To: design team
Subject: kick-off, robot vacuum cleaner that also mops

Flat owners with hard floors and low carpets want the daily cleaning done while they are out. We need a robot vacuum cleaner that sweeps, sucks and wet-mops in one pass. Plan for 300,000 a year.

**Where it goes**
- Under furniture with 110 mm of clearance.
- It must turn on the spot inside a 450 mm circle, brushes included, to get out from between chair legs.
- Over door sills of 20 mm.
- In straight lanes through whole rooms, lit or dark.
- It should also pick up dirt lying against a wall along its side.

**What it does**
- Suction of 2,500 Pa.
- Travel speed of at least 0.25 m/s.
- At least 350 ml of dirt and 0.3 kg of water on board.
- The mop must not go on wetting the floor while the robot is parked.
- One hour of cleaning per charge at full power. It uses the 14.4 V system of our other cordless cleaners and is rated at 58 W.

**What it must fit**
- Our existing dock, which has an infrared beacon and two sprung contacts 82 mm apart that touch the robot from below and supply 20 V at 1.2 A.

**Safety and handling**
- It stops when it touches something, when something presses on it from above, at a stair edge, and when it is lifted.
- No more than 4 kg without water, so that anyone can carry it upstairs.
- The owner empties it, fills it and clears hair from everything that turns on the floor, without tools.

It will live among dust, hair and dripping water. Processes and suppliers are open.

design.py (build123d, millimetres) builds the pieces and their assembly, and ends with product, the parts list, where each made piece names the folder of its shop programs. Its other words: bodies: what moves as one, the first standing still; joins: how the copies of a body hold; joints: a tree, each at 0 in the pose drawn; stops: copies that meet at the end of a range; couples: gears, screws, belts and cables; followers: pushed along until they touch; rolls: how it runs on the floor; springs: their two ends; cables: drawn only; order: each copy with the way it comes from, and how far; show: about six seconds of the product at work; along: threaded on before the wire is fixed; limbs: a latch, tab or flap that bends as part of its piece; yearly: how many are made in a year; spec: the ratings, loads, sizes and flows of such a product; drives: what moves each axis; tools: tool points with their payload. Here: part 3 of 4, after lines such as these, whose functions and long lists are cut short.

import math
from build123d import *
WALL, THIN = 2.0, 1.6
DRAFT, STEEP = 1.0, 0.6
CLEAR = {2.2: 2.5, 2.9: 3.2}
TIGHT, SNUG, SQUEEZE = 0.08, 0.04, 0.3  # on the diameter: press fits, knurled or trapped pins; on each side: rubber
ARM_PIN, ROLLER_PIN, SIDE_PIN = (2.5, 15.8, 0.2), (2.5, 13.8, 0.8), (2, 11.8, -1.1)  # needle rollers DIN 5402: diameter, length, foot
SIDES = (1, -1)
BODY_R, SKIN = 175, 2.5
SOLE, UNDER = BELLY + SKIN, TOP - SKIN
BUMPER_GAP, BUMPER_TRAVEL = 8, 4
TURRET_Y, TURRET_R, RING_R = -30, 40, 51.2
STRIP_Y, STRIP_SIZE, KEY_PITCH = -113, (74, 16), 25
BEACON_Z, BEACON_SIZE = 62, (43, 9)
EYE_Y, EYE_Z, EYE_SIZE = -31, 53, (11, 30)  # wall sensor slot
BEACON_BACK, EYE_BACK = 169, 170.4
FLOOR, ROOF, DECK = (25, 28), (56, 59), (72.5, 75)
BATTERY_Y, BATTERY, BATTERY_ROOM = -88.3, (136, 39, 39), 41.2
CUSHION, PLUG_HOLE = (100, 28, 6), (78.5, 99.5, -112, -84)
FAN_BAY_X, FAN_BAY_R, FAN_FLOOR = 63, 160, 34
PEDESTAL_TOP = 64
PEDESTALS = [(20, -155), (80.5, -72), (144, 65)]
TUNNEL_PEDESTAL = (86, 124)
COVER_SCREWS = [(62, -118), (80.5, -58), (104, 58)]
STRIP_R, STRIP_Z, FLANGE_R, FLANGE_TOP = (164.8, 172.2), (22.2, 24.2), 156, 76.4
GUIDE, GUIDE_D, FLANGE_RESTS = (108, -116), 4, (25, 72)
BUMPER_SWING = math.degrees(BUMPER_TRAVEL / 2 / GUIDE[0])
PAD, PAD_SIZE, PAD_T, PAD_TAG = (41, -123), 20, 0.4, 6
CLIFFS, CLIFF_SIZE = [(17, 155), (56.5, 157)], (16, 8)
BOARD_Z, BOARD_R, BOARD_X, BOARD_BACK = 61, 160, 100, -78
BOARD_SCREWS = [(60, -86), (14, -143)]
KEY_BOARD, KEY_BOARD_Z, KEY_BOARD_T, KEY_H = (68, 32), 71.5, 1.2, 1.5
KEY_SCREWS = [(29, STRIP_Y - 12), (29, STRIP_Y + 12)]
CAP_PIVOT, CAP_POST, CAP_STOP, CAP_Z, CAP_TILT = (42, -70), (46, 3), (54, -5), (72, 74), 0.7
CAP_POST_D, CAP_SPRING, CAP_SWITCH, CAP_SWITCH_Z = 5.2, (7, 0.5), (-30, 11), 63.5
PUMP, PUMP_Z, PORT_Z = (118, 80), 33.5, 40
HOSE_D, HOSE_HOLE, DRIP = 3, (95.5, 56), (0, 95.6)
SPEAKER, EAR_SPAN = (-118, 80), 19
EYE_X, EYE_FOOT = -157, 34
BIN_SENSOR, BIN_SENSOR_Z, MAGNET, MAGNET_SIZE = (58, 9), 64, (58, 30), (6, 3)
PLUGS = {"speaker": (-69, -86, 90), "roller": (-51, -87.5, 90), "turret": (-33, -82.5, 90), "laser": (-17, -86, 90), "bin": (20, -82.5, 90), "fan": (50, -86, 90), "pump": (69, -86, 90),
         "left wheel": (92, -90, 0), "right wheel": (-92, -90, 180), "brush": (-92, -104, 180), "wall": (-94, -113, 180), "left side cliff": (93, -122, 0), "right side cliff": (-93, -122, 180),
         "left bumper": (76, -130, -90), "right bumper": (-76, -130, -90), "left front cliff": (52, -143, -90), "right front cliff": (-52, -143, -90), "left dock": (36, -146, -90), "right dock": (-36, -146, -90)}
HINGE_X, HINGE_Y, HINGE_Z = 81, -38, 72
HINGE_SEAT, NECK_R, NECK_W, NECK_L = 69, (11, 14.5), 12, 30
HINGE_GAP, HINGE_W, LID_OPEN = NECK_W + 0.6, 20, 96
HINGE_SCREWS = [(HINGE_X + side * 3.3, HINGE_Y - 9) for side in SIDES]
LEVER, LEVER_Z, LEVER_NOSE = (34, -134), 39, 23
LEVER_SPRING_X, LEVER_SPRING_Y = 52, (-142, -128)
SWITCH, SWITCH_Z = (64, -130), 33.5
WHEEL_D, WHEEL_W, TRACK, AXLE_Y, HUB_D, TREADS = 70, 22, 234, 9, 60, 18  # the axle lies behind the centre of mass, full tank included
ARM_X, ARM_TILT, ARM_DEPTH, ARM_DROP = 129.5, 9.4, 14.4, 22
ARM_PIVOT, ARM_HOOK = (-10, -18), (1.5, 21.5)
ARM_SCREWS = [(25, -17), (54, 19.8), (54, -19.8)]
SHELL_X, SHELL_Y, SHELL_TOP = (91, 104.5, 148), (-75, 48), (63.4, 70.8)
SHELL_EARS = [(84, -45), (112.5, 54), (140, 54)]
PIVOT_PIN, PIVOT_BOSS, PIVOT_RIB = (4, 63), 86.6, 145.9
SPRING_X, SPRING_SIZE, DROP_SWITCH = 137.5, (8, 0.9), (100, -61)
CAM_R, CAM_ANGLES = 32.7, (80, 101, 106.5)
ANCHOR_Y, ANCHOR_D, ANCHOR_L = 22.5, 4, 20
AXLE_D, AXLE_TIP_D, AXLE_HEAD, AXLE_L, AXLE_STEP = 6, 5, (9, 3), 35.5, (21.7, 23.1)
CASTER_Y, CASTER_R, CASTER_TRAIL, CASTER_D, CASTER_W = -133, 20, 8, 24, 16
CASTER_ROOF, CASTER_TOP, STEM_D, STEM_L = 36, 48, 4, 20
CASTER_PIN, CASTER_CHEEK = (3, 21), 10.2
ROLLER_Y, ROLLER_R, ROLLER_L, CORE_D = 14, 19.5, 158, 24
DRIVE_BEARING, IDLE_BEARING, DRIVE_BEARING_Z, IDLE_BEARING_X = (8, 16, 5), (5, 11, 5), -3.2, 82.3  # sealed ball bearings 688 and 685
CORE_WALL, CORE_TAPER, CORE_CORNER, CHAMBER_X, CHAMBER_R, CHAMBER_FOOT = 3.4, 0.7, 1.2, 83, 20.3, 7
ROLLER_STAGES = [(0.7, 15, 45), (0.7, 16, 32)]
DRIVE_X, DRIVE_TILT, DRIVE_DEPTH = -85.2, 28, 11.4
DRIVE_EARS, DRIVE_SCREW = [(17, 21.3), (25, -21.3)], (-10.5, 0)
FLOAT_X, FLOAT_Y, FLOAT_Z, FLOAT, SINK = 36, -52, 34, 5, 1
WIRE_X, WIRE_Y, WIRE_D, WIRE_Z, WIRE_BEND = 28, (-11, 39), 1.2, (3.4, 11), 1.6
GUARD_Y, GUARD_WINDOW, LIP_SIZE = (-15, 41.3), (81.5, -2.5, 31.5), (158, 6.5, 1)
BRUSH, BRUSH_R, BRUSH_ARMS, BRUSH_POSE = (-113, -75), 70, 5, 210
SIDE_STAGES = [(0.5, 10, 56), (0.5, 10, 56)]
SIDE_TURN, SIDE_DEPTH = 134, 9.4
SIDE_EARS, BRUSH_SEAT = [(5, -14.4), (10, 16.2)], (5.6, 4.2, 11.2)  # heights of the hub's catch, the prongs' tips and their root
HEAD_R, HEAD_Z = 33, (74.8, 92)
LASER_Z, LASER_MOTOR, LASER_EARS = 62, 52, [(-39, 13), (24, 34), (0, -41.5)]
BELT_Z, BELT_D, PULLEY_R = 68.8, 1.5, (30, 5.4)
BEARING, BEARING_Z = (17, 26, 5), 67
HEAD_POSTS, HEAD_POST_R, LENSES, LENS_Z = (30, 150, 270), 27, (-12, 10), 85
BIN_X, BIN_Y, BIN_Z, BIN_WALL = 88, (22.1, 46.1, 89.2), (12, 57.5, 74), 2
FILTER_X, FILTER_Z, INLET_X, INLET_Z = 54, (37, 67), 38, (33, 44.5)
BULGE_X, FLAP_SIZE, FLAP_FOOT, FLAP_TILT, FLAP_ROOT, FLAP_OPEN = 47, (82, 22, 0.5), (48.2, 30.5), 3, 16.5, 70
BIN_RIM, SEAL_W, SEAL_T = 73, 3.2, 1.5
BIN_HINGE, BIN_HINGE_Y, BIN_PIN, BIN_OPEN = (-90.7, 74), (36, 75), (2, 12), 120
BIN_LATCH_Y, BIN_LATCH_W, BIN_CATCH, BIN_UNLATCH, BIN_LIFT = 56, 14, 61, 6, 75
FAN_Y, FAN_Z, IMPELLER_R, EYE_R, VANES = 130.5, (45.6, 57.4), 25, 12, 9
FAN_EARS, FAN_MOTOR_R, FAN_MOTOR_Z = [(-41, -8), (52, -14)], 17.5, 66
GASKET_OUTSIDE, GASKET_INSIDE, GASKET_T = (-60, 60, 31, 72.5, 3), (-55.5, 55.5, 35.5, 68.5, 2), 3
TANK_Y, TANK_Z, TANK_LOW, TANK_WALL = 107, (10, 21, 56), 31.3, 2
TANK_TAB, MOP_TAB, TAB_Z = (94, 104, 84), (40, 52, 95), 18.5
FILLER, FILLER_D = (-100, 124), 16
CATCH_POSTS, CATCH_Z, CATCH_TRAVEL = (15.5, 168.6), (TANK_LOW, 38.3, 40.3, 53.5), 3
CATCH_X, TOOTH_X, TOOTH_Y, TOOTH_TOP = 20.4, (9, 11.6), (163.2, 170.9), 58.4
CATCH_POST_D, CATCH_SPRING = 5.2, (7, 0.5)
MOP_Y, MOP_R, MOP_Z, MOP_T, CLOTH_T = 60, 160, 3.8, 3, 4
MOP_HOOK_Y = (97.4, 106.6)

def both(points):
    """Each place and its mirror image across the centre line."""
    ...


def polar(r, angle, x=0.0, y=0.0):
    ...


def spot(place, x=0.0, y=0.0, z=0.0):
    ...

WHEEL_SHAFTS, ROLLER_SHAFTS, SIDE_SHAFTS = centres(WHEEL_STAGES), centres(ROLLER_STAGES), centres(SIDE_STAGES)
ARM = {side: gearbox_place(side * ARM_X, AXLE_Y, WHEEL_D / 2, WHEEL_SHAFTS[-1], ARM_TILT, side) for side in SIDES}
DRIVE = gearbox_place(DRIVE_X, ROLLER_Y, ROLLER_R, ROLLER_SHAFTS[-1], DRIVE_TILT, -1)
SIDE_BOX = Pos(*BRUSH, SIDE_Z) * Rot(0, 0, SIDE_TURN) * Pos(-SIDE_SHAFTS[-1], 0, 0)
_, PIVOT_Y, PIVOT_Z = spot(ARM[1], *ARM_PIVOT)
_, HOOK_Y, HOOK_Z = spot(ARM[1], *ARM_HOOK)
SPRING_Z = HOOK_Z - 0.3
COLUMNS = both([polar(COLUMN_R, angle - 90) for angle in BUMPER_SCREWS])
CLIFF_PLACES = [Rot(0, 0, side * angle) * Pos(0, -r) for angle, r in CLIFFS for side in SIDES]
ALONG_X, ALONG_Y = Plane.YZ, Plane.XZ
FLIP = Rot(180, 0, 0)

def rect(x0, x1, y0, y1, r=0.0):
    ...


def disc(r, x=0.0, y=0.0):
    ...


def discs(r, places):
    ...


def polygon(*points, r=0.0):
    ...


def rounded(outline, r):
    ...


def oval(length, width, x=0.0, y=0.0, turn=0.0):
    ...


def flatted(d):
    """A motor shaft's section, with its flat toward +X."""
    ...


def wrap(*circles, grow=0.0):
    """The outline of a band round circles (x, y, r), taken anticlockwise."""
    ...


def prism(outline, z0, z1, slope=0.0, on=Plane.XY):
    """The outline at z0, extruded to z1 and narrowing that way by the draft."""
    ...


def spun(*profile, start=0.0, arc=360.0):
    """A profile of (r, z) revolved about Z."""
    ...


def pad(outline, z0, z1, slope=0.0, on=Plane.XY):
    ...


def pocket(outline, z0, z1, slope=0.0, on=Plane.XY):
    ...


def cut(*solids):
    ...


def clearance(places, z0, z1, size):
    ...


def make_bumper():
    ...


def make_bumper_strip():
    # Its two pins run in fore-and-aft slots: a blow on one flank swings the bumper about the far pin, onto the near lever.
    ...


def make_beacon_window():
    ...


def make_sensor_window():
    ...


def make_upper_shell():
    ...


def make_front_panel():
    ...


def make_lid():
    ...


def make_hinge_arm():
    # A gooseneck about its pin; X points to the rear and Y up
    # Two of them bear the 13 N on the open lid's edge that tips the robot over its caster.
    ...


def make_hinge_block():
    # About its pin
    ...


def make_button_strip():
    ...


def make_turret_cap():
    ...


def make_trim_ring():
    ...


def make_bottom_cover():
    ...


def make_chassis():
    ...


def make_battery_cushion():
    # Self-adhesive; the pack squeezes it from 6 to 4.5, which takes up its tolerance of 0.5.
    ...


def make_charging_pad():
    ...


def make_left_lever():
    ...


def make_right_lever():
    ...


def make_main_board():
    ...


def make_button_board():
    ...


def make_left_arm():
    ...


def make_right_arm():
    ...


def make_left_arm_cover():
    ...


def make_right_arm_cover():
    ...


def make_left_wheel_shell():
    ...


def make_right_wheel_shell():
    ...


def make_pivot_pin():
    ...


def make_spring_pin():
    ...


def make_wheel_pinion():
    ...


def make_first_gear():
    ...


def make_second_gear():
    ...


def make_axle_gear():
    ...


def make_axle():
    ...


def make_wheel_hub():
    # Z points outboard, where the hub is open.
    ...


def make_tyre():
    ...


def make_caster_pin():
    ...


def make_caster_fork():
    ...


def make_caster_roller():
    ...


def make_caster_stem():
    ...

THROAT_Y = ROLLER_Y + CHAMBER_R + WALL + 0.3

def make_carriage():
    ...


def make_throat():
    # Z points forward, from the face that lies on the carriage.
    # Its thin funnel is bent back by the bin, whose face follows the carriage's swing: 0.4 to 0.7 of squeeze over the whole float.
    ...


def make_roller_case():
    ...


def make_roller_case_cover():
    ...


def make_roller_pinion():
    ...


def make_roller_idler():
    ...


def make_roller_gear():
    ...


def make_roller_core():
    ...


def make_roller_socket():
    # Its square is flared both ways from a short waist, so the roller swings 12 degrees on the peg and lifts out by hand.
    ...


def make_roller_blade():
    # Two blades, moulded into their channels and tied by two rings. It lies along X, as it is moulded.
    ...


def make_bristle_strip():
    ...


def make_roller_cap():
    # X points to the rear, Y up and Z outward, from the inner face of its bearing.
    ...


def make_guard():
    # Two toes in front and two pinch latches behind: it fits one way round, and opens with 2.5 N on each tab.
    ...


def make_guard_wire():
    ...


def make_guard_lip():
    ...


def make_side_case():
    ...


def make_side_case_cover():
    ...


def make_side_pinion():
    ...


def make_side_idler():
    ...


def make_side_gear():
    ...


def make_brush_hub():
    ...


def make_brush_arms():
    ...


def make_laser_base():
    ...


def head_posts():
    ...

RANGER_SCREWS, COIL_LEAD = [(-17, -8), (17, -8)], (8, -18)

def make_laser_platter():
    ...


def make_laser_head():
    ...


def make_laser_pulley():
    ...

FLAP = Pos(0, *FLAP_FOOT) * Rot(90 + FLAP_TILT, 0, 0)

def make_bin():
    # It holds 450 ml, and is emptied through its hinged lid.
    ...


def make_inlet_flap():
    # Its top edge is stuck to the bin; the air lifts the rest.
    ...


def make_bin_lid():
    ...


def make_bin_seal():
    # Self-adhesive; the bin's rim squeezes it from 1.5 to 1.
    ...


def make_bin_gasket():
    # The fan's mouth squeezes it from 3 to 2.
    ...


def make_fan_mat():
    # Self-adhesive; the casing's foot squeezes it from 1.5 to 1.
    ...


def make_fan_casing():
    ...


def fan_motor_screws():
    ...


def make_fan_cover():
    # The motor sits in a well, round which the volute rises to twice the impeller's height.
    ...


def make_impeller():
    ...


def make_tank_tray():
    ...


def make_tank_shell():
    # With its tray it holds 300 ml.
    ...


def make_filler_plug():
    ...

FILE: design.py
def make_tank_catch():
    # A thumb presses its pad, 11 deep under an opening of 18 x 16, and draws the tank out by the pad's lip.
    _, shelf, top, guide = CATCH_Z
    front, back = TOOTH_Y
    with BuildPart() as catch:
        plan = rect(-CATCH_X, CATCH_X, front, 200) & disc(BODY_R - 0.4)
        pad(plan, shelf, top)
        pad(plan - disc(BODY_R - 1.7), shelf, CATCH_Z[0] + CATCH_TRAVEL, DRAFT)
        pad((plan - disc(BODY_R - 2.2)) & rect(-TOOTH_X[0], TOOTH_X[0], 0, 200), top, top + 2, 5)
        # Two teeth stand 0.8 inside the skirt; their ramps of 15 degrees face forward.
        tooth = polygon((front, top), (back + 0.2, top), (back, TOOTH_TOP), (back - 0.4, TOOTH_TOP), (front + 0.2, TANK_Z[2] + 0.4))
        for side in SIDES:
            add(prism(tooth, 0, side * CATCH_X, on=ALONG_X) & prism(rect(side * TOOTH_X[0], side * TOOTH_X[1], 160, 180), top, TOOTH_TOP, 0.5))
        # Sleeves 15 long guide it on the tank's posts.
        pad(discs(CATCH_POST_D / 2 + 1.7, both([CATCH_POSTS])), guide, top, -STEEP)
        pocket(discs(CATCH_POST_D / 2 + 0.15, both([CATCH_POSTS])), guide, shelf, -STEEP)
    return catch.part


def mop_outline(grow=0.0):
    return rounded(disc(MOP_R + grow) & rect(-200, 200, MOP_Y - grow, 200), 10)


def make_mop_plate():
    top = MOP_Z + MOP_T
    with BuildPart() as plate:
        pad(mop_outline(), MOP_Z, top)
        pad(mop_outline() - mop_outline(-1.4), top, top + 2.8)
        pad(Sketch([rect(x - 0.7, x + 0.7, TANK_Y + 4, 135).face() for x in (-70, -25, 25, 70)]), top, TANK_Z[0], DRAFT)
        pad(disc(5.5, *DRIP), top, top + 2.8)
        pocket(disc(4, *DRIP), MOP_Z, top + 2.8, -DRAFT)
        # Two hooks hang on the tank's tabs; their slopes let go at a pull of 25 N.
        x, (y0, y1), catch = MOP_TAB[1] + 0.15, MOP_HOOK_Y, TANK_Z[1]
        hook = polygon((x, top), (x + 2.4, top), (x + 1.5, catch + 3.4), (x + 0.4, catch + 3.4), (x - 0.85, catch + 1.2), (x - 0.85, catch + 0.8), (x, catch - 0.15))
        hook = prism(hook, -y1 - 1, -y0 + 1, on=ALONG_Y) & prism(rect(0, 100, y0, y1), top, catch + 4, 0.5)
        add([hook, hook.mirror(Plane.YZ)])
        for side in SIDES:
            pocket(rect(side * (x - 2), side * x, y0 - 0.3, y1 + 0.3), MOP_Z, top)
    return plate.part


def make_mop_cloth():
    # The floor squeezes its pile by 0.2.
    with BuildPart() as cloth:
        pad(mop_outline(3), 0, CLOTH_T)
    return cloth.part


# Bought parts

def screw(d, length, head, high, point, tip):
    with BuildPart() as part:
        add(spun((0, -length), (tip / 2, -length), (d / 2, point - length), (d / 2, 0), (head / 2, 0), (head / 2, 0.55 * high), (0.33 * head, high), (0, high)))
        pocket(rect(-0.25 * head, 0.25 * head, -0.25, 0.25) + rect(-0.25, 0.25, -0.25 * head, 0.25 * head), high, 0.45 * high)
    return part.part


def tapping(d, length):
    return screw(d, length, 1.9 * d, 0.83 * d, 0.8 * d, 0.2 * d)


def pan_head(d, length):
    return screw(d, length, 2 * d, 0.82 * d, 0.12 * d, 0.75 * d)


def dowel(d, length):
    with BuildPart() as pin:
        add(spun((0, 0), (0.4 * d, 0), (d / 2, 0.1 * d), (d / 2, length - 0.1 * d), (0.4 * d, length), (0, length)))
    return pin.part


def tube(outer, bore, length):
    with BuildPart() as part:
        pad(disc(outer / 2) - disc(bore / 2), 0, length)
    return part.part


def motor_can(d, length, shaft, boss, pitch, thread):
    """The shaft stands along +Z from the mounting face."""
    with BuildPart() as can:
        add(spun((0, -length), (d / 2 - 1, -length), (d / 2, 1 - length), (d / 2, -0.6), (d / 2 - 0.6, 0), (boss / 2, 0), (boss / 2, 1.4), (0, 1.4)))
        pad(Sketch([rect(x - 0.25, x + 0.25, -1, 1).face() for x in (-0.36 * d, 0.36 * d)]), -length, -length - 1.5)
        pocket(disc(shaft / 2 + 0.03), -length, 1.4)
        pocket(discs(thread / 2, [(0, side * pitch / 2) for side in SIDES]), 0, -4)
    return can.part


def motor_shaft(d, back, step, out):
    """The flat drives the pinion, and its step is the pinion's shoulder."""
    with BuildPart() as shaft:
        pad(disc(d / 2), -back, step)
        pad(flatted(d), step, out)
    return shaft.part


def make_wheel_motor():
    with BuildPart() as motor:
        add(motor_can(27.7, 32.6, 2.3, 8, 16, 2.5))
        pad(disc(12) - disc(2), -34.1, -35.1)
        pad(rect(-2.5, 2.5, 7, 11.5), -35.1, -37.8)
    return motor.part


def make_roller_motor():
    with BuildPart() as motor:
        add(motor_can(27.7, 37.8, 2.3, 8, 16, 2.5))
        pad(disc(14.5) - disc(13), -8, -29)
    return motor.part


def make_wheel_rotor():
    with BuildPart() as rotor:
        add(motor_shaft(2.3, 37.6, 2, 7.4))
        pad(disc(6), -35.5, -37.5)
    return rotor.part


def make_fan_stator():
    with BuildPart() as stator:
        pad(wrap(*[(x, y, 3) for x, y in fan_motor_screws()]) + disc(13), FAN_MOTOR_Z, FAN_MOTOR_Z + 1)
        pad(disc(14.5), FAN_MOTOR_Z - 1.8, FAN_MOTOR_Z)
        pad(disc(10), FAN_Z[1] + 1, FAN_MOTOR_Z - 1.8)
        pad(disc(4) + rect(-13, -8, 1, 11), FAN_MOTOR_Z + 1, FAN_MOTOR_Z + 4)
        pocket(disc(1.53), FAN_Z[1], FAN_MOTOR_Z + 3)
        clearance(fan_motor_screws(), FAN_MOTOR_Z, FAN_MOTOR_Z + 1, 2.2)
    return stator.part


def make_fan_rotor():
    back = FAN_Z[1] - 1.1
    with BuildPart() as rotor:
        add(spun((0, back - 7.3), (1.5, back - 7.3), (1.5, back), (12.5, back), (12.5, back + 7.4), (10.4, back + 7.4), (10.4, back + 2), (1.5, back + 2), (1.5, FAN_MOTOR_Z + 2.9), (0, FAN_MOTOR_Z + 2.9)))
    return rotor.part


def ear_plate():
    return oval(2 * EAR_SPAN + 7, 7) - discs(CLEAR[2.2] / 2, both([(EAR_SPAN, 0)]))


def make_pump():
    spigot = PORT_Z - PUMP_Z
    with BuildPart() as pump:
        pad(ear_plate(), 0, 1.6)
        pad(disc(15), 0, 13)
        pad(disc(10), 13, 35)
        pad(disc(2, 0, spigot), -13, PUMP[1] - TANK_Y - 5, on=ALONG_Y)
        add(Rot(0, 0, -45) * prism(disc(1.2, 0, spigot), 12, 19, on=ALONG_Y))
        pocket(disc(5.03), 0, 11)
    return pump.part


def make_pump_rotor():
    with BuildPart() as rotor:
        pad(disc(5), 0.1, 10.97)
    return rotor.part


def make_speaker():
    with BuildPart() as speaker:
        pad(ear_plate(), 0, 1.6)
        pad(rect(-14, 14, -18, 18, 4), 0, 22)
        cut(spun((0, 19), (4, 19), (12, 22), (0, 22)))
    return speaker.part


def make_battery():
    x, y, high = BATTERY[0] / 2, BATTERY[1] / 2, BATTERY[2]
    with BuildPart() as battery:
        pad(rect(-y, y, 0, high, 5), -x, x, on=ALONG_X)
    return battery.part


def make_cliff_sensor():
    x, y = CLIFF_SIZE[0] / 2 - 0.1, CLIFF_SIZE[1] / 2 - 0.1
    latch = polygon((x - 1, 33), (x - 1, 23), (x, 23), (x + 0.6, 24.4), (x + 0.6, FLOOR[0] - 0.05), (x, FLOOR[0] - 0.05), (x, 33))
    with BuildPart() as sensor:
        pad(rect(2 - x, x - 2, -y, y, 1), 19.5, 33)
        pad(rect(-x, x, -2.5, 2.5), 31.8, 33)
        pad(latch + latch.mirror(Plane.YZ), -2.5, 2.5, on=ALONG_Y)
        pad(rect(-4, 4, -y - 0.8, y + 0.8), FLOOR[1], 33)
        pad(discs(2.3, both([(3, 0)])), 19.5, 18.5)
    return sensor.part


def make_wall_sensor():
    with BuildPart() as sensor:
        pad(rect(-4.2, 4.2, -6, 6, 1), 0, 34)
        pad(oval(12, 6, 0, 7, 90) - disc(CLEAR[2.2] / 2, 0, 10), 0, 1.6)
        pad(discs(3, [(0, 11), (0, 27)]), -4.2, -5.5, on=ALONG_X)
    return sensor.part


def make_magnet():
    with BuildPart() as magnet:
        pad(disc(MAGNET_SIZE[0] / 2), 0, MAGNET_SIZE[1])
        chamfer(magnet.edges().filter_by(GeomType.CIRCLE), 0.15)
    return magnet.part


def make_bin_sensor():
    with BuildPart() as sensor:
        pad(rect(-4, 4, -3, 9, 1) - disc(CLEAR[2.2] / 2), 0, 1.6)
        pad(rect(-4, 4, 5, 9, 1), 0, 7.5)
    return sensor.part


def make_bumper_switch():
    slot = LEVER_Z - SWITCH_Z
    with BuildPart() as switch:
        pad(rect(-3, 3, -14.5, -4), 0, 10)
        pad(rect(-3, 3, -5, 3, 1) - disc(CLEAR[2.2] / 2), 0, 1.6)
        pocket(rect(-3, 3, -15, -6.3), slot - 1.5, slot + 1.5)
    return switch.part


def make_drop_switch():
    with BuildPart() as switch:
        pad(rect(-2.8, 2.6, -6.4, 6.4), 0, 6)
        pad(rect(-2.6, 2.6, 6, 13.6) - discs(CLEAR[2.2] / 2, [(0, 11)]), 6 - THIN, 5.6)
        pocket(disc(1.23), 0, 2.1)
    return switch.part


def make_drop_plunger():
    with BuildPart() as plunger:
        pad(disc(1.2), 2, PIVOT_Z + math.sqrt((CAM_R - 0.24) ** 2 - (DROP_SWITCH[1] - 1.2 - PIVOT_Y) ** 2) - SHELL_TOP[0] - THIN)
    return plunger.part


def make_turret_switch():
    with BuildPart() as switch:
        pad(rect(-6.4, 6.4, -2.9, 2.9), 0, 6.5)
        pad(rect(6, 12.6, -2.6, 2.6) - disc(CLEAR[2.2] / 2, 10), 0, THIN)
        pocket(disc(1.23), 2.6, 6.5)
    return switch.part


def make_turret_plunger():
    with BuildPart() as plunger:
        pad(disc(1.2), 4, CAP_Z[0] - CAP_SWITCH_Z)
    return plunger.part

def make_ranger():
    seat = HEAD_Z[0] + 5
    with BuildPart() as ranger:
        pad(rect(-19, 19, -4, 16, 1), seat, 89.6)
        pad(rect(-20, 20, -11, -3, 1) - discs(CLEAR[2.2] / 2, RANGER_SCREWS), seat, seat + 1.6)
        pad(discs(3.5, [(x, LENS_Z) for x in LENSES]), -16, -26.5, on=ALONG_Y)
    return ranger.part


def make_interrupter():
    with BuildPart() as part:
        pad(rect(-5.5, 3.4, -2.5, 2.5), 0, 2.8)
        pocket(rect(-1.5, 1.4, -3, 3), 0.8, 2.8)
    return part.part


def make_belt():
    circles = [(0, 0, PULLEY_R[0]), (LASER_MOTOR, 0, PULLEY_R[1])]
    path = wrap(*circles, grow=BELT_D / 2).face().outer_wire()
    with BuildPart() as belt:
        add(Solid.sweep(Face(Wire.make_circle(BELT_D / 2, Plane(path @ 0, z_dir=path % 0))), path))
    return belt.part


def make_filter():
    (z0, z1), grip = FILTER_Z, SQUEEZE
    pleats = [(x, 5.6 if k % 2 else 0.6) for k, x in enumerate(range(2 - FILTER_X, FILTER_X - 1, 4))]
    with BuildPart() as air_filter:
        pad(rect(-FILTER_X - grip, FILTER_X + grip, z0 - grip, z1 + grip, 2) - rect(2.1 - FILTER_X, FILTER_X - 2.1, z0 + 2, z1 - 2), 0, 7, on=ALONG_Y)
        pad(rect(-FILTER_X - 1.2, FILTER_X + 1.2, z0 - 1.2, z1 + 1.2, 2) - rect(2.1 - FILTER_X, FILTER_X - 2.1, z0 + 2, z1 - 2) + rect(-8, 8, z1 - 6, z1), -0.9, 0, on=ALONG_Y)
        pad(polygon(*[(x, -y) for x, y in pleats], *[(x, -y - 0.7) for x, y in pleats[::-1]]), z0 + 1, z1 - 1)
    return air_filter.part


def make_tank_valve():
    with BuildPart() as valve:
        add(spun((2.4, 0), (5.2, 0), (5.2, 0.8), (4 + SQUEEZE, 0.8), (4 + SQUEEZE, TANK_WALL + 0.1), (5, TANK_WALL + 0.1), (3.2, 4), (3.2, 8), (0.6, 8), (0.6, 6), (2 - SQUEEZE, 6), (2 - SQUEEZE, 1)))
    return valve.part


def seats(places, z, turn=Location()):
    return [Pos(x, y, z) * turn for x, y in places]


def paired(places):
    """Places in the left arm's frame, on both arms."""
    return [ARM[side] * Pos(x, side * y, z) for side in SIDES for x, y, z in places]


def on_arms(x, z, turn=Location()):
    return [ARM[side] * Pos(x, 0, z) * turn for side in SIDES]


LASER, FAN, HINGES = Pos(0, TURRET_Y), Pos(0, FAN_Y), seats(both([(HINGE_X, HINGE_Y)]), HINGE_Z)
ROLLER = Pos(0, ROLLER_Y, ROLLER_R) * Rot(-DRIVE_TILT, 0, 0) * ALONG_X.location
BRUSH_PLACE = Pos(*BRUSH) * Rot(0, 0, SIDE_TURN)
CASTER = Pos(0, CASTER_Y)
ACROSS, FORWARD = ALONG_X.location, ALONG_Y.location
HUB_Z = TRACK / 2 - ARM_X
WHEEL_SPRING = [(HOOK_Y - 3.35, SPRING_Z), (ANCHOR_Y + ANCHOR_D / 2 + SPRING_SIZE[1], SPRING_Z)]
WHEEL_SPRING_L = WHEEL_SPRING[1][0] - WHEEL_SPRING[0][0]
LEVER_SPRING_L = LEVER_SPRING_Y[1] - LEVER_SPRING_Y[0]
CATCH_SPRING_L = CATCH_Z[1] - CATCH_Z[0]
CAP_SPRING_L = CAP_Z[0] - ROOF[1]
EYE_ANGLE = math.degrees(math.acos(-EYE_Y / BODY_R))


def make_wheel_spring():
    outer, wire = SPRING_SIZE
    r = (outer - wire) / 2
    with BuildPart() as spring:
        pad(disc(outer / 2) - disc(outer / 2 - wire), 1.7 * r, WHEEL_SPRING_L - 1.7 * r)
        with Locations((0, 0, outer / 2), (0, 0, WHEEL_SPRING_L - outer / 2)):
            Torus(r, wire / 2, rotation=(90, 0, 0))
    return spring.part


def make_lever_spring():
    return tube(5, 4.2, LEVER_SPRING_L)


def make_turret_spring():
    outer, wire = CAP_SPRING
    return tube(outer, outer - 2 * wire, CAP_SPRING_L)


def make_catch_spring():
    outer, wire = CATCH_SPRING
    return tube(outer, outer - 2 * wire, CATCH_SPRING_L)


if __name__ == "__main__":
    small, medium, large = tapping(2.2, 6.5), tapping(2.2, 9.5), tapping(2.9, 9.5)
    m2, m25, washer, wide_washer = pan_head(2, 4), pan_head(2.5, 5), tube(6, 2.7, 0.5), tube(7, 3.2, 0.5)
    gear_pin, pivot_pin, spring_pin, hinge_pin, float_pin = dowel(*ARM_PIN[:2]), make_pivot_pin(), make_spring_pin(), dowel(2, HINGE_W), dowel(3, 8)
    inner_bush, outer_bush, coil, bin_pin = tube(9, 6.05, 10), tube(8, 5.05, 4), tube(46, 33, 4), dowel(*BIN_PIN)
    hinge_arm, hinge_block, contact, cliff_sensor = make_hinge_arm(), make_hinge_block(), make_charging_pad(), make_cliff_sensor()
    wheel_motor, wheel_rotor, wheel_pinion = make_wheel_motor(), make_wheel_rotor(), make_wheel_pinion()
    first_gear, second_gear, axle_gear = make_first_gear(), make_second_gear(), make_axle_gear()
    axle, hub, tyre = make_axle(), make_wheel_hub(), make_tyre()
    bristles, wire = make_bristle_strip(), make_guard_wire()
    wheel_spring, lever_spring, catch_spring, turret_spring = make_wheel_spring(), make_lever_spring(), make_catch_spring(), make_turret_spring()
    bumper_switch, drop_switch, plunger = make_bumper_switch(), make_drop_switch(), make_drop_plunger()
    _, first, second, output = WHEEL_SHAFTS
    assembly = Compound(children=[
        make_chassis(),  # Chassis-1
        make_upper_shell(),  # Upper shell-1
        *[p * large for p in seats(both(PEDESTALS + [TUNNEL_PEDESTAL]), PEDESTAL_TOP - WALL, FLIP)],  # Shell screw
        make_bottom_cover(),  # Bottom cover-1
        *[p * large for p in seats(both(COVER_SCREWS), FLOOR[0] - WALL, FLIP)],  # Cover screw
        make_front_panel(),  # Front panel-1
        Pos(0, STRIP_Y) * make_button_strip(),  # Button strip-1
        Pos(0, STRIP_Y, KEY_BOARD_Z) * make_button_board(),  # Button board-1
        *[p * small for p in seats(both(KEY_SCREWS), KEY_BOARD_Z + KEY_BOARD_T)],  # Button board screw
        make_lid(),  # Lid-1
        *[p * ACROSS * hinge_arm for p in HINGES],  # Hinge arm
        *[p * hinge_block for p in HINGES],  # Hinge block
        *[p * ACROSS * Pos(0, 0, -HINGE_W / 2) * hinge_pin for p in HINGES],  # Hinge pin
        *[p * small for p in seats(both(HINGE_SCREWS), HINGE_SEAT + WALL)],  # Hinge screw
        LASER * make_turret_cap(),  # Turret cap-1
        *[p * wide_washer for p in seats(both([CAP_PIVOT]), CAP_Z[1] + 0.2) + seats(both([CAP_POST]), CAP_Z[1])],  # Turret washer
        *[p * medium for p in seats(both([CAP_PIVOT]), CAP_Z[1] + 0.7) + seats(both([CAP_POST]), CAP_Z[1] + 0.5)],  # Turret screw
        *[p * turret_spring for p in seats(both([CAP_POST]), ROOF[1])],  # Turret spring
        Pos(*CAP_SWITCH, CAP_SWITCH_Z) * make_turret_switch(),  # Turret switch-1
        Pos(*CAP_SWITCH, CAP_SWITCH_Z) * make_turret_plunger(),  # Turret plunger-1
        Pos(CAP_SWITCH[0] + 10, CAP_SWITCH[1], CAP_SWITCH_Z + THIN) * small,  # Turret switch screw-1
        LASER * make_trim_ring(),  # Trim ring-1
        make_bumper(),  # Bumper-1
        make_bumper_strip(),  # Bumper strip-1
        *[p * small for p in seats(COLUMNS, STRIP_Z[0], FLIP)],  # Bumper screw
        Pos(0, -BEACON_BACK, BEACON_Z) * FORWARD * make_beacon_window(),  # Beacon window-1
        Rot(0, 0, -EYE_ANGLE) * Pos(0, -EYE_BACK, EYE_Z) * FORWARD * make_sensor_window(),  # Sensor window-1
        Pos(*LEVER, LEVER_Z) * make_left_lever(),  # Left lever-1
        Pos(-LEVER[0], LEVER[1], LEVER_Z) * make_right_lever(),  # Right lever-1
        *[p * washer for p in seats(both([LEVER]), LEVER_Z + 2.2)],  # Lever washer
        *[p * small for p in seats(both([LEVER]), LEVER_Z + 2.7)],  # Lever screw
        *[p * lever_spring for p in seats(both([(LEVER_SPRING_X, LEVER_SPRING_Y[1])]), LEVER_Z, FORWARD)],  # Lever spring
        *[p * bumper_switch for p in seats(both([SWITCH]), SWITCH_Z)],  # Bumper switch
        *[p * small for p in seats(both([SWITCH]), SWITCH_Z + 1.6)],  # Switch screw
        *[p * cliff_sensor for p in CLIFF_PLACES],  # Cliff sensor
        Pos(EYE_X, EYE_Y, EYE_FOOT) * make_wall_sensor(),  # Wall sensor-1
        Pos(EYE_X, EYE_Y + 10, EYE_FOOT + 1.6) * small,  # Sensor screw-1
        Pos(*BIN_SENSOR, BIN_SENSOR_Z) * make_bin_sensor(),  # Bin sensor-1
        Pos(*BIN_SENSOR, BIN_SENSOR_Z + 1.6) * small,  # Bin sensor screw-1
        Pos(0, 0, BOARD_Z) * make_main_board(),  # Main board-1
        *[p * small for p in seats(both(BOARD_SCREWS), BOARD_Z + 1.6)],  # Board screw
        Pos(0, BATTERY_Y, SOLE) * make_battery(),  # Battery-1
        Pos(0, BATTERY_Y, ROOF[0] - CUSHION[2]) * make_battery_cushion(),  # Battery cushion-1
        *[p * contact for p in seats(both([PAD]), SOLE, Rot(0, 0, 180))],  # Charging pad
        Pos(*SPEAKER, PUMP_Z) * make_speaker(),  # Speaker-1
        *[Pos(*SPEAKER) * p * small for p in seats(both([(EAR_SPAN, 0)]), PUMP_Z + 1.6)],  # Speaker screw
        Pos(*PUMP, PUMP_Z) * make_pump(),  # Pump-1
        Pos(*PUMP, PUMP_Z) * make_pump_rotor(),  # Pump rotor-1
        *[Pos(*PUMP) * p * small for p in seats(both([(EAR_SPAN, 0)]), PUMP_Z + 1.6)],  # Pump screw
        make_left_wheel_shell(),  # Left wheel shell-1
        make_right_wheel_shell(),  # Right wheel shell-1
        *[p * large for p in seats(both(SHELL_EARS), FLOOR[0] - WALL, FLIP)],  # Module screw
        *[Pos(side * PIVOT_BOSS, PIVOT_Y, PIVOT_Z) * Rot(0, -side * 90, 0) * pivot_pin for side in SIDES],  # Pivot pin
        *[p * drop_switch for p in seats(both([DROP_SWITCH]), SHELL_TOP[0] + THIN)],  # Drop switch
        *[p * plunger for p in seats(both([DROP_SWITCH]), SHELL_TOP[0] + THIN)],  # Drop plunger
        *[p * small for p in seats(both([(DROP_SWITCH[0], DROP_SWITCH[1] + 11)]), SHELL_TOP[0] + THIN + 5.6)],  # Drop switch screw
        *[Pos(side * SPRING_X, *WHEEL_SPRING[1]) * FORWARD * Rot(0, 0, 90) * wheel_spring for side in SIDES],  # Wheel spring
        *[Pos(side * (SHELL_X[2] + 1.26), ANCHOR_Y, SPRING_Z) * Rot(0, side * 90, 0) * spring_pin for side in SIDES],  # Spring pin
        ARM[1] * make_left_arm(),  # Left arm-1
        ARM[-1] * make_right_arm(),  # Right arm-1
        ARM[1] * make_left_arm_cover(),  # Left arm cover-1
        ARM[-1] * make_right_arm_cover(),  # Right arm cover-1
        *[p * medium for p in paired([(x, y, ARM_DEPTH + THIN) for x, y in ARM_SCREWS + [ARM_HOOK]])],  # Arm screw
        *[p * wheel_motor for p in on_arms(0, 0)],  # Wheel motor
        *[p * wheel_rotor for p in on_arms(0, 0)],  # Wheel rotor
        *[p * m25 for p in paired([(0, 8, THIN), (0, -8, THIN)])],  # Wheel motor screw
        *[p * wheel_pinion for p in on_arms(0, 2)],  # Wheel pinion
        *[p * gear_pin for p in paired([(first, 0, ARM_PIN[2]), (second, 0, ARM_PIN[2])])],  # Gear pin
        *[p * first_gear for p in on_arms(first, 2.2)],  # First gear
        *[p * second_gear for p in on_arms(second, 14.1, FLIP)],  # Second gear
        *[p * axle_gear for p in on_arms(output, 2.2)],  # Axle gear
        *[p * inner_bush for p in on_arms(output, -8.4)],  # Inner bush
        *[p * outer_bush for p in on_arms(output, 11.7)],  # Outer bush
        *[p * axle for p in on_arms(output, HUB_Z - WHEEL_W / 2 + AXLE_HEAD[1] + 0.5)],  # Axle
        *[p * hub for p in on_arms(output, HUB_Z)],  # Wheel hub
        *[p * tyre for p in on_arms(output, HUB_Z)],  # Tyre
        CASTER * make_caster_fork(),  # Caster fork-1
        CASTER * Pos(0, 0, CASTER_TOP + 0.2) * make_caster_stem(),  # Caster stem-1
        CASTER * Pos(0, CASTER_TRAIL, CASTER_D / 2) * ACROSS * make_caster_roller(),  # Caster roller-1
        CASTER * Pos(CASTER_CHEEK, CASTER_TRAIL, CASTER_D / 2) * ACROSS * make_caster_pin(),  # Caster pin-1
        make_carriage(),  # Carriage-1
        *[Pos(side * FLOAT_X - 4, FLOAT_Y, FLOAT_Z) * ACROSS * float_pin for side in SIDES],  # Carriage pin
        Pos(0, THROAT_Y, 0) * FORWARD * make_throat(),  # Throat-1
        DRIVE * make_roller_case(),  # Roller case-1
        DRIVE * make_roller_case_cover(),  # Roller case cover-1
        *[DRIVE * p * tapping(2.2, 19) for p in seats(DRIVE_EARS, DRIVE_DEPTH + THIN)],  # Roller case screw
        DRIVE * Pos(*DRIVE_SCREW, DRIVE_DEPTH + THIN) * medium,  # Roller cover screw-1
        DRIVE * make_roller_motor(),  # Roller motor-1
        DRIVE * motor_shaft(2.3, 37.8, 6.5, 11),  # Roller rotor-1
        *[DRIVE * Pos(0, side * 8, THIN) * m25 for side in SIDES],  # Roller motor screw
        DRIVE * Pos(0, 0, 6.5) * make_roller_pinion(),  # Roller pinion-1
        DRIVE * Pos(ROLLER_SHAFTS[1], 0, ROLLER_PIN[2]) * dowel(*ROLLER_PIN[:2]),  # Roller pin-1
        DRIVE * Pos(ROLLER_SHAFTS[1], 0, 11.1) * FLIP * make_roller_idler(),  # Roller idler-1
        DRIVE * Pos(ROLLER_SHAFTS[2], 0, 2.2) * make_roller_gear(),  # Roller gear-1
        DRIVE * Pos(ROLLER_SHAFTS[2], 0, DRIVE_BEARING_Z) * tube(10.6, DRIVE_BEARING[0], DRIVE_BEARING[2]),  # Drive bearing inner ring-1
        DRIVE * Pos(ROLLER_SHAFTS[2], 0, DRIVE_BEARING_Z) * tube(DRIVE_BEARING[1], 10.8, DRIVE_BEARING[2]),  # Drive bearing outer ring-1
        ROLLER * make_roller_core(),  # Roller core-1
        ROLLER * Pos(0, 0, -ROLLER_L / 2) * make_roller_socket(),  # Roller socket-1
        ROLLER * ACROSS.inverse() * make_roller_blade(),  # Roller blade-1
        *[ROLLER * Rot(0, 0, angle) * bristles for angle in (0, 180)],  # Bristle strip
        ROLLER * Pos(0, 0, IDLE_BEARING_X) * tube(6.9, IDLE_BEARING[0], IDLE_BEARING[2]),  # Idle bearing inner ring-1
        ROLLER * Pos(0, 0, IDLE_BEARING_X) * tube(IDLE_BEARING[1], 7.1, IDLE_BEARING[2]),  # Idle bearing outer ring-1
        Pos(IDLE_BEARING_X, ROLLER_Y, ROLLER_R) * ACROSS * make_roller_cap(),  # Roller cap-1
        make_guard(),  # Guard-1
        *[Pos(side * WIRE_X, 0, 0) * wire for side in SIDES],  # Guard wire
        Pos(0, GUARD_WINDOW[2], CHAMBER_FOOT - LIP_SIZE[1]) * FORWARD * make_guard_lip(),  # Guard lip-1
        SIDE_BOX * make_side_case(),  # Side case-1
        SIDE_BOX * make_side_case_cover(),  # Side case cover-1
        *[SIDE_BOX * p * tapping(2.2, 16) for p in seats(SIDE_EARS, 0, FLIP)],  # Side case screw
        SIDE_BOX * Pos(0, 0, SIDE_DEPTH + THIN) * FLIP * motor_can(24.4, 18.4, 1.5, 6.4, 17, 2),  # Side motor-1
        SIDE_BOX * Pos(0, 0, SIDE_DEPTH + THIN) * FLIP * motor_shaft(1.5, 18.4, 1.8, 5.6),  # Side rotor-1
        *[SIDE_BOX * Pos(0, side * 8.5, SIDE_DEPTH) * FLIP * m2 for side in SIDES],  # Side motor screw
        SIDE_BOX * Pos(0, 0, 5.6) * make_side_pinion(),  # Side pinion-1
        SIDE_BOX * Pos(SIDE_SHAFTS[1], 0, SIDE_PIN[2]) * dowel(*SIDE_PIN[:2]),  # Side pin-1
        SIDE_BOX * Pos(SIDE_SHAFTS[1], 0, 9.1) * FLIP * make_side_idler(),  # Side idler-1
        SIDE_BOX * Pos(SIDE_SHAFTS[2], 0, 2) * make_side_gear(),  # Side gear-1
        BRUSH_PLACE * make_brush_hub(),  # Brush hub-1
        Pos(*BRUSH) * Rot(0, 0, BRUSH_POSE) * make_brush_arms(),  # Brush arms-1
        LASER * make_laser_base(),  # Laser base-1
        *[LASER * p * small for p in seats(LASER_EARS, LASER_Z + WALL)],  # Laser screw
        LASER * Pos(LASER_MOTOR, 0, LASER_Z) * motor_can(24.4, 12.3, 2, 6.4, 17, 2),  # Laser motor-1
        LASER * Pos(LASER_MOTOR, 0, LASER_Z) * motor_shaft(2, 12.3, 4.4, 9.2),  # Laser rotor-1
        *[LASER * Pos(LASER_MOTOR, side * 8.5, LASER_Z + WALL) * m2 for side in SIDES],  # Laser motor screw
        LASER * Pos(LASER_MOTOR, 0, BELT_Z) * make_laser_pulley(),  # Laser pulley-1
        LASER * Pos(0, 0, BELT_Z) * make_belt(),  # Belt-1
        LASER * Pos(0, 0, BEARING_Z) * tube(19.9, BEARING[0], BEARING[2]),  # Bearing inner ring-1
        LASER * Pos(0, 0, BEARING_Z) * tube(BEARING[1], 20.1, BEARING[2]),  # Bearing outer ring-1
        *[LASER * Pos(0, 0, z) * coil for z in (LASER_Z + WALL, HEAD_Z[0] - 5.8)],  # Power coil
        LASER * Rot(0, 0, 210) * Pos(PULLEY_R[0] - 0.7, 0, LASER_Z + WALL) * make_interrupter(),  # Interrupter-1
        LASER * make_laser_platter(),  # Laser platter-1
        LASER * make_ranger(),  # Ranger-1
        *[LASER * p * small for p in seats(RANGER_SCREWS, HEAD_Z[0] + 6.6)],  # Ranger screw
        LASER * make_laser_head(),  # Laser head-1
        *[LASER * p * small for p in seats(head_posts(), HEAD_Z[1] - 2.8)],  # Head screw
        FAN * Pos(0, 0, FAN_FLOOR) * make_fan_mat(),  # Fan mat-1
        FAN * make_fan_casing(),  # Fan casing-1
        FAN * make_fan_cover(),  # Fan cover-1
        FAN * make_impeller(),  # Impeller-1
        FAN * make_fan_stator(),  # Fan stator-1
        FAN * make_fan_rotor(),  # Fan rotor-1
        *[FAN * p * small for p in seats(fan_motor_screws(), FAN_MOTOR_Z + 1)],  # Fan motor screw
        *[FAN * p * large for p in seats(FAN_EARS, FAN_Z[0])],  # Fan screw
        make_bin(),  # Bin-1
        FLAP * Pos(0, 0, -FLAP_SIZE[2]) * make_inlet_flap(),  # Inlet flap-1
        make_bin_lid(),  # Bin lid-1
        Pos(0, 0, BIN_Z[2] - SEAL_T) * make_bin_seal(),  # Bin seal-1
        *[Pos(BIN_HINGE[0], y + BIN_PIN[1] / 2, BIN_HINGE[1]) * FORWARD * bin_pin for y in BIN_HINGE_Y],  # Bin pin
        Pos(*MAGNET, BIN_Z[2]) * FLIP * make_magnet(),  # Bin magnet-1
        Pos(0, BIN_Y[2] - 0.1, 0) * make_filter(),  # Filter-1
        Pos(0, BIN_Y[2] - 0.3 + GASKET_T, 0) * FORWARD * make_bin_gasket(),  # Bin gasket-1
        make_tank_tray(),  # Tank tray-1
        make_tank_shell(),  # Tank shell-1
        Pos(*FILLER, TANK_Z[2] - 2.4) * make_filler_plug(),  # Filler plug-1
        Pos(PUMP[0], TANK_Y + 0.2, PORT_Z) * Rot(-90, 0, 0) * make_tank_valve(),  # Tank valve-1
        make_tank_catch(),  # Tank catch-1
        *[p * catch_spring for p in seats(both([CATCH_POSTS]), CATCH_Z[0])],  # Catch spring
        *[p * wide_washer for p in seats(both([CATCH_POSTS]), CATCH_Z[3])],  # Catch washer
        *[p * small for p in seats(both([CATCH_POSTS]), CATCH_Z[3] + 0.5)],  # Catch screw
        make_mop_plate(),  # Mop plate-1
        Pos(0, 0, MOP_Z - CLOTH_T) * make_mop_cloth(),  # Mop cloth-1
    ])


UP, DOWN, LEFT, RIGHT, REAR, FRONT = [0, 0, 1], [0, 0, -1], [1, 0, 0], [-1, 0, 0], [0, 1, 0], [0, -1, 0]
HANDS = [(1, "left", 1), (-1, "right", 2)]
POM, NYLON = "acetal (POM)", "PA6"
WHITE, BLACK, GREY, ORANGE, IVORY, STEEL = "#f1f3f5 plastic", "#1b1c1f plastic", "#9aa0a6 plastic", "#e0481c plastic", "#e9e4d4 plastic", "zinc steel"


def made(material, finish, *names):
    return {name: {"folder": name.lower().replace(" ", "_"), "material": material, "finish": finish} for name in names}


def standard(spec, *names):
    return {name: {"bought": spec} for name in names}


def unit(spec, material, finish, grams, **more):
    return {"bought": spec, "material": material, "finish": finish, "grams": grams, **more}


def motor(fixed, moving, spec, grams, pitch, thread):
    holes = [{"male": False, "d": thread, "pitch": {2: 0.4, 2.5: 0.45}[thread], "from": [0, y, 0], "to": [0, y, -4]} for y in (pitch / 2, -pitch / 2)]
    return {fixed: unit(spec, "steel", STEEL, grams, threads=holes), moving: {"bought": spec, "material": "steel", "finish": STEEL}}


def one(*names):
    return [f"{name}-1" for name in names]


def many(name, count, first=1):
    return [f"{name}-{k}" for k in range(first, first + count)]


def put(copies, way=None, travel=40, **more):
    step = {"put": [copies] if isinstance(copies, str) else copies, **more}
    return {**step, "from": way, "travel": travel} if way else step


def group(name, *steps):
    return {"group": name, "steps": list(steps)}


def hinge(name, on, at, axis, **more):
    return {"name": name, "type": "hinge", "on": on, "moves": name, "at": list(at), "axis": axis, **more}


def slide(name, on, at, axis, travel, **more):
    return {"name": name, "type": "slide", "on": on, "moves": name, "at": list(at), "axis": axis, "range": [0, travel], **more}


def mesh(follows, drive, stage, pinion, wheel):
    return {"follows": follows, "drive": drive, "ratio": -stage[2] / stage[1], "between": [pinion, wheel]}


def lead(d, finish, *way):
    """A cable through points (x, y, z), which lie on the frame unless they name a body."""
    bodies, points = [p[3] if len(p) > 3 else "frame" for p in way], [Vector(*p[:3]) for p in way]
    heading = lambda k: ((points[k] - points[k - 1]).normalized() if k else Vector()) + ((points[k + 1] - points[k]).normalized() if k + 1 < len(points) else Vector())
    return {"d": d, "finish": finish, "through": [[body, list(point), list(heading(k).normalized())] for k, (body, point) in enumerate(zip(bodies, points))]}


def pair(d, *way, ends=None):
    """A red and a black wire side by side; ends: where each goes on to."""
    apart = (Vector(*way[-1][:3]) - Vector(*way[0][:3])).cross(Vector(*UP)).normalized() * (d + 0.1) / 2
    wires = [[(*(Vector(*p[:3]) + apart * side), *p[3:]) for p in way] for side in SIDES]
    return [lead(d, colour, *wire, *end) for colour, wire, end in zip((RED, DARK), wires, ends or ([], []))]


def into(name, *pins):
    """Level into a socket of the main board, and down its pins, which lie so far from its middle."""
    x, y, facing = PLUGS[name]
    return [[(*polar(out, facing, *polar(pin, facing + 90, x, y)), BOARD_Z + up) for out, up in ((7, 4.2), (2, 4), (0, 1.6))] for pin in pins]


def wheel_module(side, hand, n):
    out, inward, Hand = [side, 0, 0], [-side, 0, 0], hand.title()
    return group(
        f"{hand} module",
        put(f"{Hand} arm-1"), put(f"Inner bush-{n}", inward, 15), put(many("Gear pin", 2, 2 * n - 1), out, 20),
        put([f"Wheel motor-{n}", f"Wheel rotor-{n}"], inward, 50), put(many("Wheel motor screw", 2, 2 * n - 1), out, 20), put(f"Wheel pinion-{n}", out, 20),
        group(f"{hand} wheel", put(f"Wheel hub-{n}"), put(f"Tyre-{n}", out, 30), put(f"Axle-{n}", inward, 45)), put(f"@{hand} wheel", inward, 45),
        put(f"Axle gear-{n}", out, 20), put(f"First gear-{n}", out, 20), put(f"Second gear-{n}", out, 20), put(f"Wheel spring-{n}", out, 20),
        group(f"{hand} cover", put(f"{Hand} arm cover-1"), put(f"Outer bush-{n}", inward, 10)), put(f"@{hand} cover", out, 15), put(many("Arm screw", 4, 4 * n - 3), out, 15),
        put(f"{Hand} wheel shell-1", UP, 60), put(f"Pivot pin-{n}", inward, 65), put(f"Spring pin-{n}", out, 25), put([f"Drop switch-{n}", f"Drop plunger-{n}"], UP, 15), put(f"Drop switch screw-{n}", UP, 15))


bodies = {
    "frame": one("Chassis"),
    "bumper": one("Bumper", "Bumper strip", "Beacon window", "Sensor window") + many("Bumper screw", 6),
    "lid": one("Lid") + many("Hinge arm", 2),
    "caster": one("Caster fork", "Caster stem", "Caster pin"),
    "caster roller": one("Caster roller"),
    "carriage": one("Carriage", "Throat", "Roller case", "Roller case cover", "Roller cover screw", "Roller motor", "Roller pin", "Roller cap", "Guard", "Guard lip", "Drive bearing outer ring", "Idle bearing outer ring")
    + many("Carriage pin", 2) + many("Roller case screw", 2) + many("Roller motor screw", 2) + many("Guard wire", 2),
    "roller": one("Roller core", "Roller socket", "Roller gear", "Roller blade", "Drive bearing inner ring", "Idle bearing inner ring") + many("Bristle strip", 2),
    "roller idler": one("Roller idler"),
    "roller rotor": one("Roller rotor", "Roller pinion"),
    "side brush": one("Side gear", "Brush hub", "Brush arms"),
    "side idler": one("Side idler"),
    "side rotor": one("Side rotor", "Side pinion"),
    "laser head": one("Laser platter", "Laser head", "Ranger", "Bearing outer ring") + ["Power coil-2"] + many("Ranger screw", 2) + many("Head screw", 3),
    "laser rotor": one("Laser rotor", "Laser pulley"),
    "fan": one("Fan rotor", "Impeller"),
    "pump": one("Pump rotor"),
    "turret": one("Turret cap", "Trim ring"),
    "turret plunger": one("Turret plunger"),
    "bin": one("Bin", "Filter", "Bin gasket", "Inlet flap") + many("Bin pin", 2),
    "bin lid": one("Bin lid", "Bin magnet", "Bin seal"),
    "tank": one("Tank tray", "Tank shell", "Filler plug", "Tank valve", "Mop plate", "Mop cloth") + many("Catch washer", 2) + many("Catch screw", 2) + many("Catch spring", 2),
    "tank catch": one("Tank catch"),
}
joints = [
    # The bumper slides back, and swings to either side as far as its two guide pins allow.
    {"name": "bumper", "type": "turn-slide", "on": "frame", "moves": "bumper", "at": [0, GUIDE[1], FLOOR[0]], "axis": REAR, "about": UP,
     "range": {"slide": [0, BUMPER_TRAVEL], "turn": [-BUMPER_SWING, BUMPER_SWING]}, "after": {"bumper.slide": BUMPER_TRAVEL / 2}},
    hinge("turret", "frame", (0, CAP_PIVOT[1], CAP_Z[0]), RIGHT, range=[0, CAP_TILT]),
    slide("turret plunger", "frame", (*CAP_SWITCH, CAP_Z[0]), DOWN, 1.2),
    hinge("lid", "frame", (0, HINGE_Y, HINGE_Z), LEFT, range=[0, LID_OPEN], holds_by="hand"),
    hinge("caster", "frame", (0, CASTER_Y, CASTER_ROOF), UP),
    hinge("caster roller", "caster", (0, CASTER_Y + CASTER_TRAIL, CASTER_D / 2), LEFT),
    hinge("carriage", "frame", (0, FLOAT_Y, FLOAT_Z), LEFT, range=[-SINK, FLOAT], holds_by="load", lifted=True),  # it rides on its bristles, and sinks only off the floor
    hinge("roller", "carriage", spot(ROLLER), LEFT),
    hinge("roller idler", "carriage", spot(DRIVE, ROLLER_SHAFTS[1]), LEFT),
    hinge("roller rotor", "carriage", spot(DRIVE), LEFT),
    hinge("side brush", "frame", spot(SIDE_BOX, SIDE_SHAFTS[2]), UP),
    hinge("side idler", "frame", spot(SIDE_BOX, SIDE_SHAFTS[1]), UP),
    hinge("side rotor", "frame", spot(SIDE_BOX), UP),
    hinge("laser head", "frame", (0, TURRET_Y, BEARING_Z), UP),
    hinge("laser rotor", "frame", (LASER_MOTOR, TURRET_Y, BELT_Z), UP),
    hinge("fan", "frame", (0, FAN_Y, FAN_Z[1]), UP),
    hinge("pump", "frame", (*PUMP, PORT_Z), UP),
    slide("bin", "frame", (0, 65, 45), UP, BIN_LIFT, comes_out=True, holds_by="hand", after={"lid": LID_OPEN}),
    hinge("bin lid", "bin", (BIN_HINGE[0], BIN_LATCH_Y, BIN_HINGE[1]), FRONT, range=[0, BIN_OPEN], holds_by="hand", after={"lid": LID_OPEN, "bin": BIN_LIFT, "bin latch": BIN_UNLATCH}),
    slide("tank", "frame", (0, 140, 30), REAR, 60, comes_out=True, after={"tank catch": CATCH_TRAVEL}),
    slide("tank catch", "tank", (0, CATCH_POSTS[1], CATCH_Z[1]), DOWN, CATCH_TRAVEL),
]
limbs = [
    {"name": "bin latch", "of": "Bin lid-1", "box": [[BIN_X - 0.2, BIN_LATCH_Y - BIN_LATCH_W, BIN_CATCH - 4], [BIN_X + 4, BIN_LATCH_Y + BIN_LATCH_W, BIN_Z[2] - 0.1]],
     "at": [BIN_X + 1.8, BIN_LATCH_Y, BIN_Z[2]], "axis": FRONT, "range": [0, BIN_UNLATCH]},
    {"name": "inlet flap", "of": "Inlet flap-1", "box": [[-FLAP_SIZE[0], -1, -1], [FLAP_SIZE[0], FLAP_ROOT, 2]], "at": list(spot(FLAP, 0, FLAP_ROOT, -FLAP_SIZE[2])), "axis": LEFT, "range": [0, FLAP_OPEN]},
]
# Welds are ultrasonic; their energy directors melt away and are not drawn
joins = [
    ["Front panel-1", "Upper shell-1", "snap"], ["Trim ring-1", "Turret cap-1", "glue"],
    ["Beacon window-1", "Bumper-1", "glue"], ["Sensor window-1", "Bumper-1", "glue"],
    *[[sensor, "Chassis-1", "snap"] for sensor in many("Cliff sensor", 4)],
    ["Caster stem-1", "Caster fork-1", "press"], ["Caster pin-1", "Caster fork-1", "press"],
    ["Throat-1", "Carriage-1", "press"], ["Guard-1", "Carriage-1", "snap"], ["Guard lip-1", "Guard-1", "glue"],
    ["Roller pinion-1", "Roller rotor-1", "press"],
    ["Roller socket-1", "Roller core-1", "press"],
    ["Roller blade-1", "Roller core-1", "overmould"],
    *[[strip, "Roller core-1", "glue"] for strip in many("Bristle strip", 2)],  # potted in their channels
    ["Drive bearing outer ring-1", "Roller case-1", "press"], ["Roller gear-1", "Drive bearing inner ring-1", "press"],
    ["Idle bearing outer ring-1", "Roller cap-1", "press"], ["Roller core-1", "Idle bearing inner ring-1", "press"],
    ["Side pinion-1", "Side rotor-1", "press"], ["Brush arms-1", "Brush hub-1", "overmould"], ["Brush hub-1", "Side gear-1", "snap"],
    # Moulded seats scatter too much for a press fit, so the bearing is bonded against its two shoulders.
    ["Bearing inner ring-1", "Laser base-1", "glue"], ["Bearing outer ring-1", "Laser platter-1", "glue"], ["Laser pulley-1", "Laser rotor-1", "press"],
    ["Power coil-1", "Laser base-1", "glue"], ["Power coil-2", "Laser platter-1", "glue"], ["Interrupter-1", "Laser base-1", "glue"],
    ["Impeller-1", "Fan rotor-1", "press"], ["Fan cover-1", "Fan casing-1", "weld"], ["Fan mat-1", "Chassis-1", "glue"],
    ["Battery cushion-1", "Chassis-1", "glue"], *[[contact, "Chassis-1", "glue"] for contact in many("Charging pad", 2)],
    ["Bin seal-1", "Bin lid-1", "glue"], ["Inlet flap-1", "Bin-1", "glue"], ["Bin magnet-1", "Bin lid-1", "glue"], ["Filter-1", "Bin-1", "press"], ["Bin gasket-1", "Bin-1", "glue"],
    ["Tank shell-1", "Tank tray-1", "weld"], ["Filler plug-1", "Tank shell-1", "press"], ["Tank valve-1", "Tank shell-1", "press"],
    ["Mop plate-1", "Tank tray-1", "snap"],
    ["Mop cloth-1", "Mop plate-1", "glue"],  # hook-and-loop tape, so it peels off for washing
]

couples = [
    mesh("roller idler", "roller", ROLLER_STAGES[1], "Roller idler-1", "Roller gear-1"),
    mesh("roller rotor", "roller idler", ROLLER_STAGES[0], "Roller pinion-1", "Roller idler-1"),
    mesh("side idler", "side brush", SIDE_STAGES[1], "Side idler-1", "Side gear-1"),
    mesh("side rotor", "side idler", SIDE_STAGES[0], "Side pinion-1", "Side idler-1"),
    {"follows": "laser rotor", "drive": "laser head", "between": ["Laser pulley-1", "Laser platter-1"], "belt": "Belt-1"},
]
stops = [
    *[{"joint": "bumper.slide", "at": at, "between": ["Bumper strip-1", "Chassis-1"]} for at in (0, BUMPER_TRAVEL)],
    {"joint": "turret", "at": 0, "between": ["Turret cap-1", "Turret washer-3"]}, {"joint": "turret", "at": CAP_TILT, "between": ["Turret cap-1", "Chassis-1"]},
    {"joint": "lid", "at": 0, "between": ["Lid-1", "Upper shell-1"]}, {"joint": "lid", "at": LID_OPEN, "between": ["Lid-1", "Front panel-1"]},
    {"joint": "carriage", "at": -SINK, "between": ["Carriage-1", "Bottom cover-1"]}, {"joint": "carriage", "at": FLOAT, "between": ["Carriage-1", "Chassis-1"]},
    {"joint": "bin", "at": 0, "between": ["Bin-1", "Chassis-1"]}, {"joint": "bin lid", "at": BIN_OPEN, "between": ["Bin lid-1", "Bin-1"]},
    {"joint": "tank catch", "at": 0, "between": ["Tank catch-1", "Catch washer-1"]}, {"joint": "tank catch", "at": CATCH_TRAVEL, "between": ["Tank catch-1", "Tank shell-1"]},
]
drives = [
    {"joint": "roller", "by": one("Roller motor", "Roller rotor"), "rated": 0.05, "peak": 0.15, "speed": 8100},
    {"joint": "side brush", "by": one("Side motor", "Side rotor"), "rated": 0.04, "peak": 0.09, "speed": 1470},
    {"joint": "laser head", "by": one("Laser motor", "Laser rotor"), "rated": 0.003, "peak": 0.009, "speed": 1800},
    {"joint": "fan", "by": one("Fan stator", "Fan rotor"), "rated": 0.012, "peak": 0.02, "speed": 138000},
    {"joint": "pump", "by": one("Pump", "Pump rotor"), "rated": 0.02, "peak": 0.06, "speed": 360},
]
springs, followers = [], [{"joint": "turret plunger", "between": ["Turret plunger-1", "Turret cap-1"], "toward": -1}]
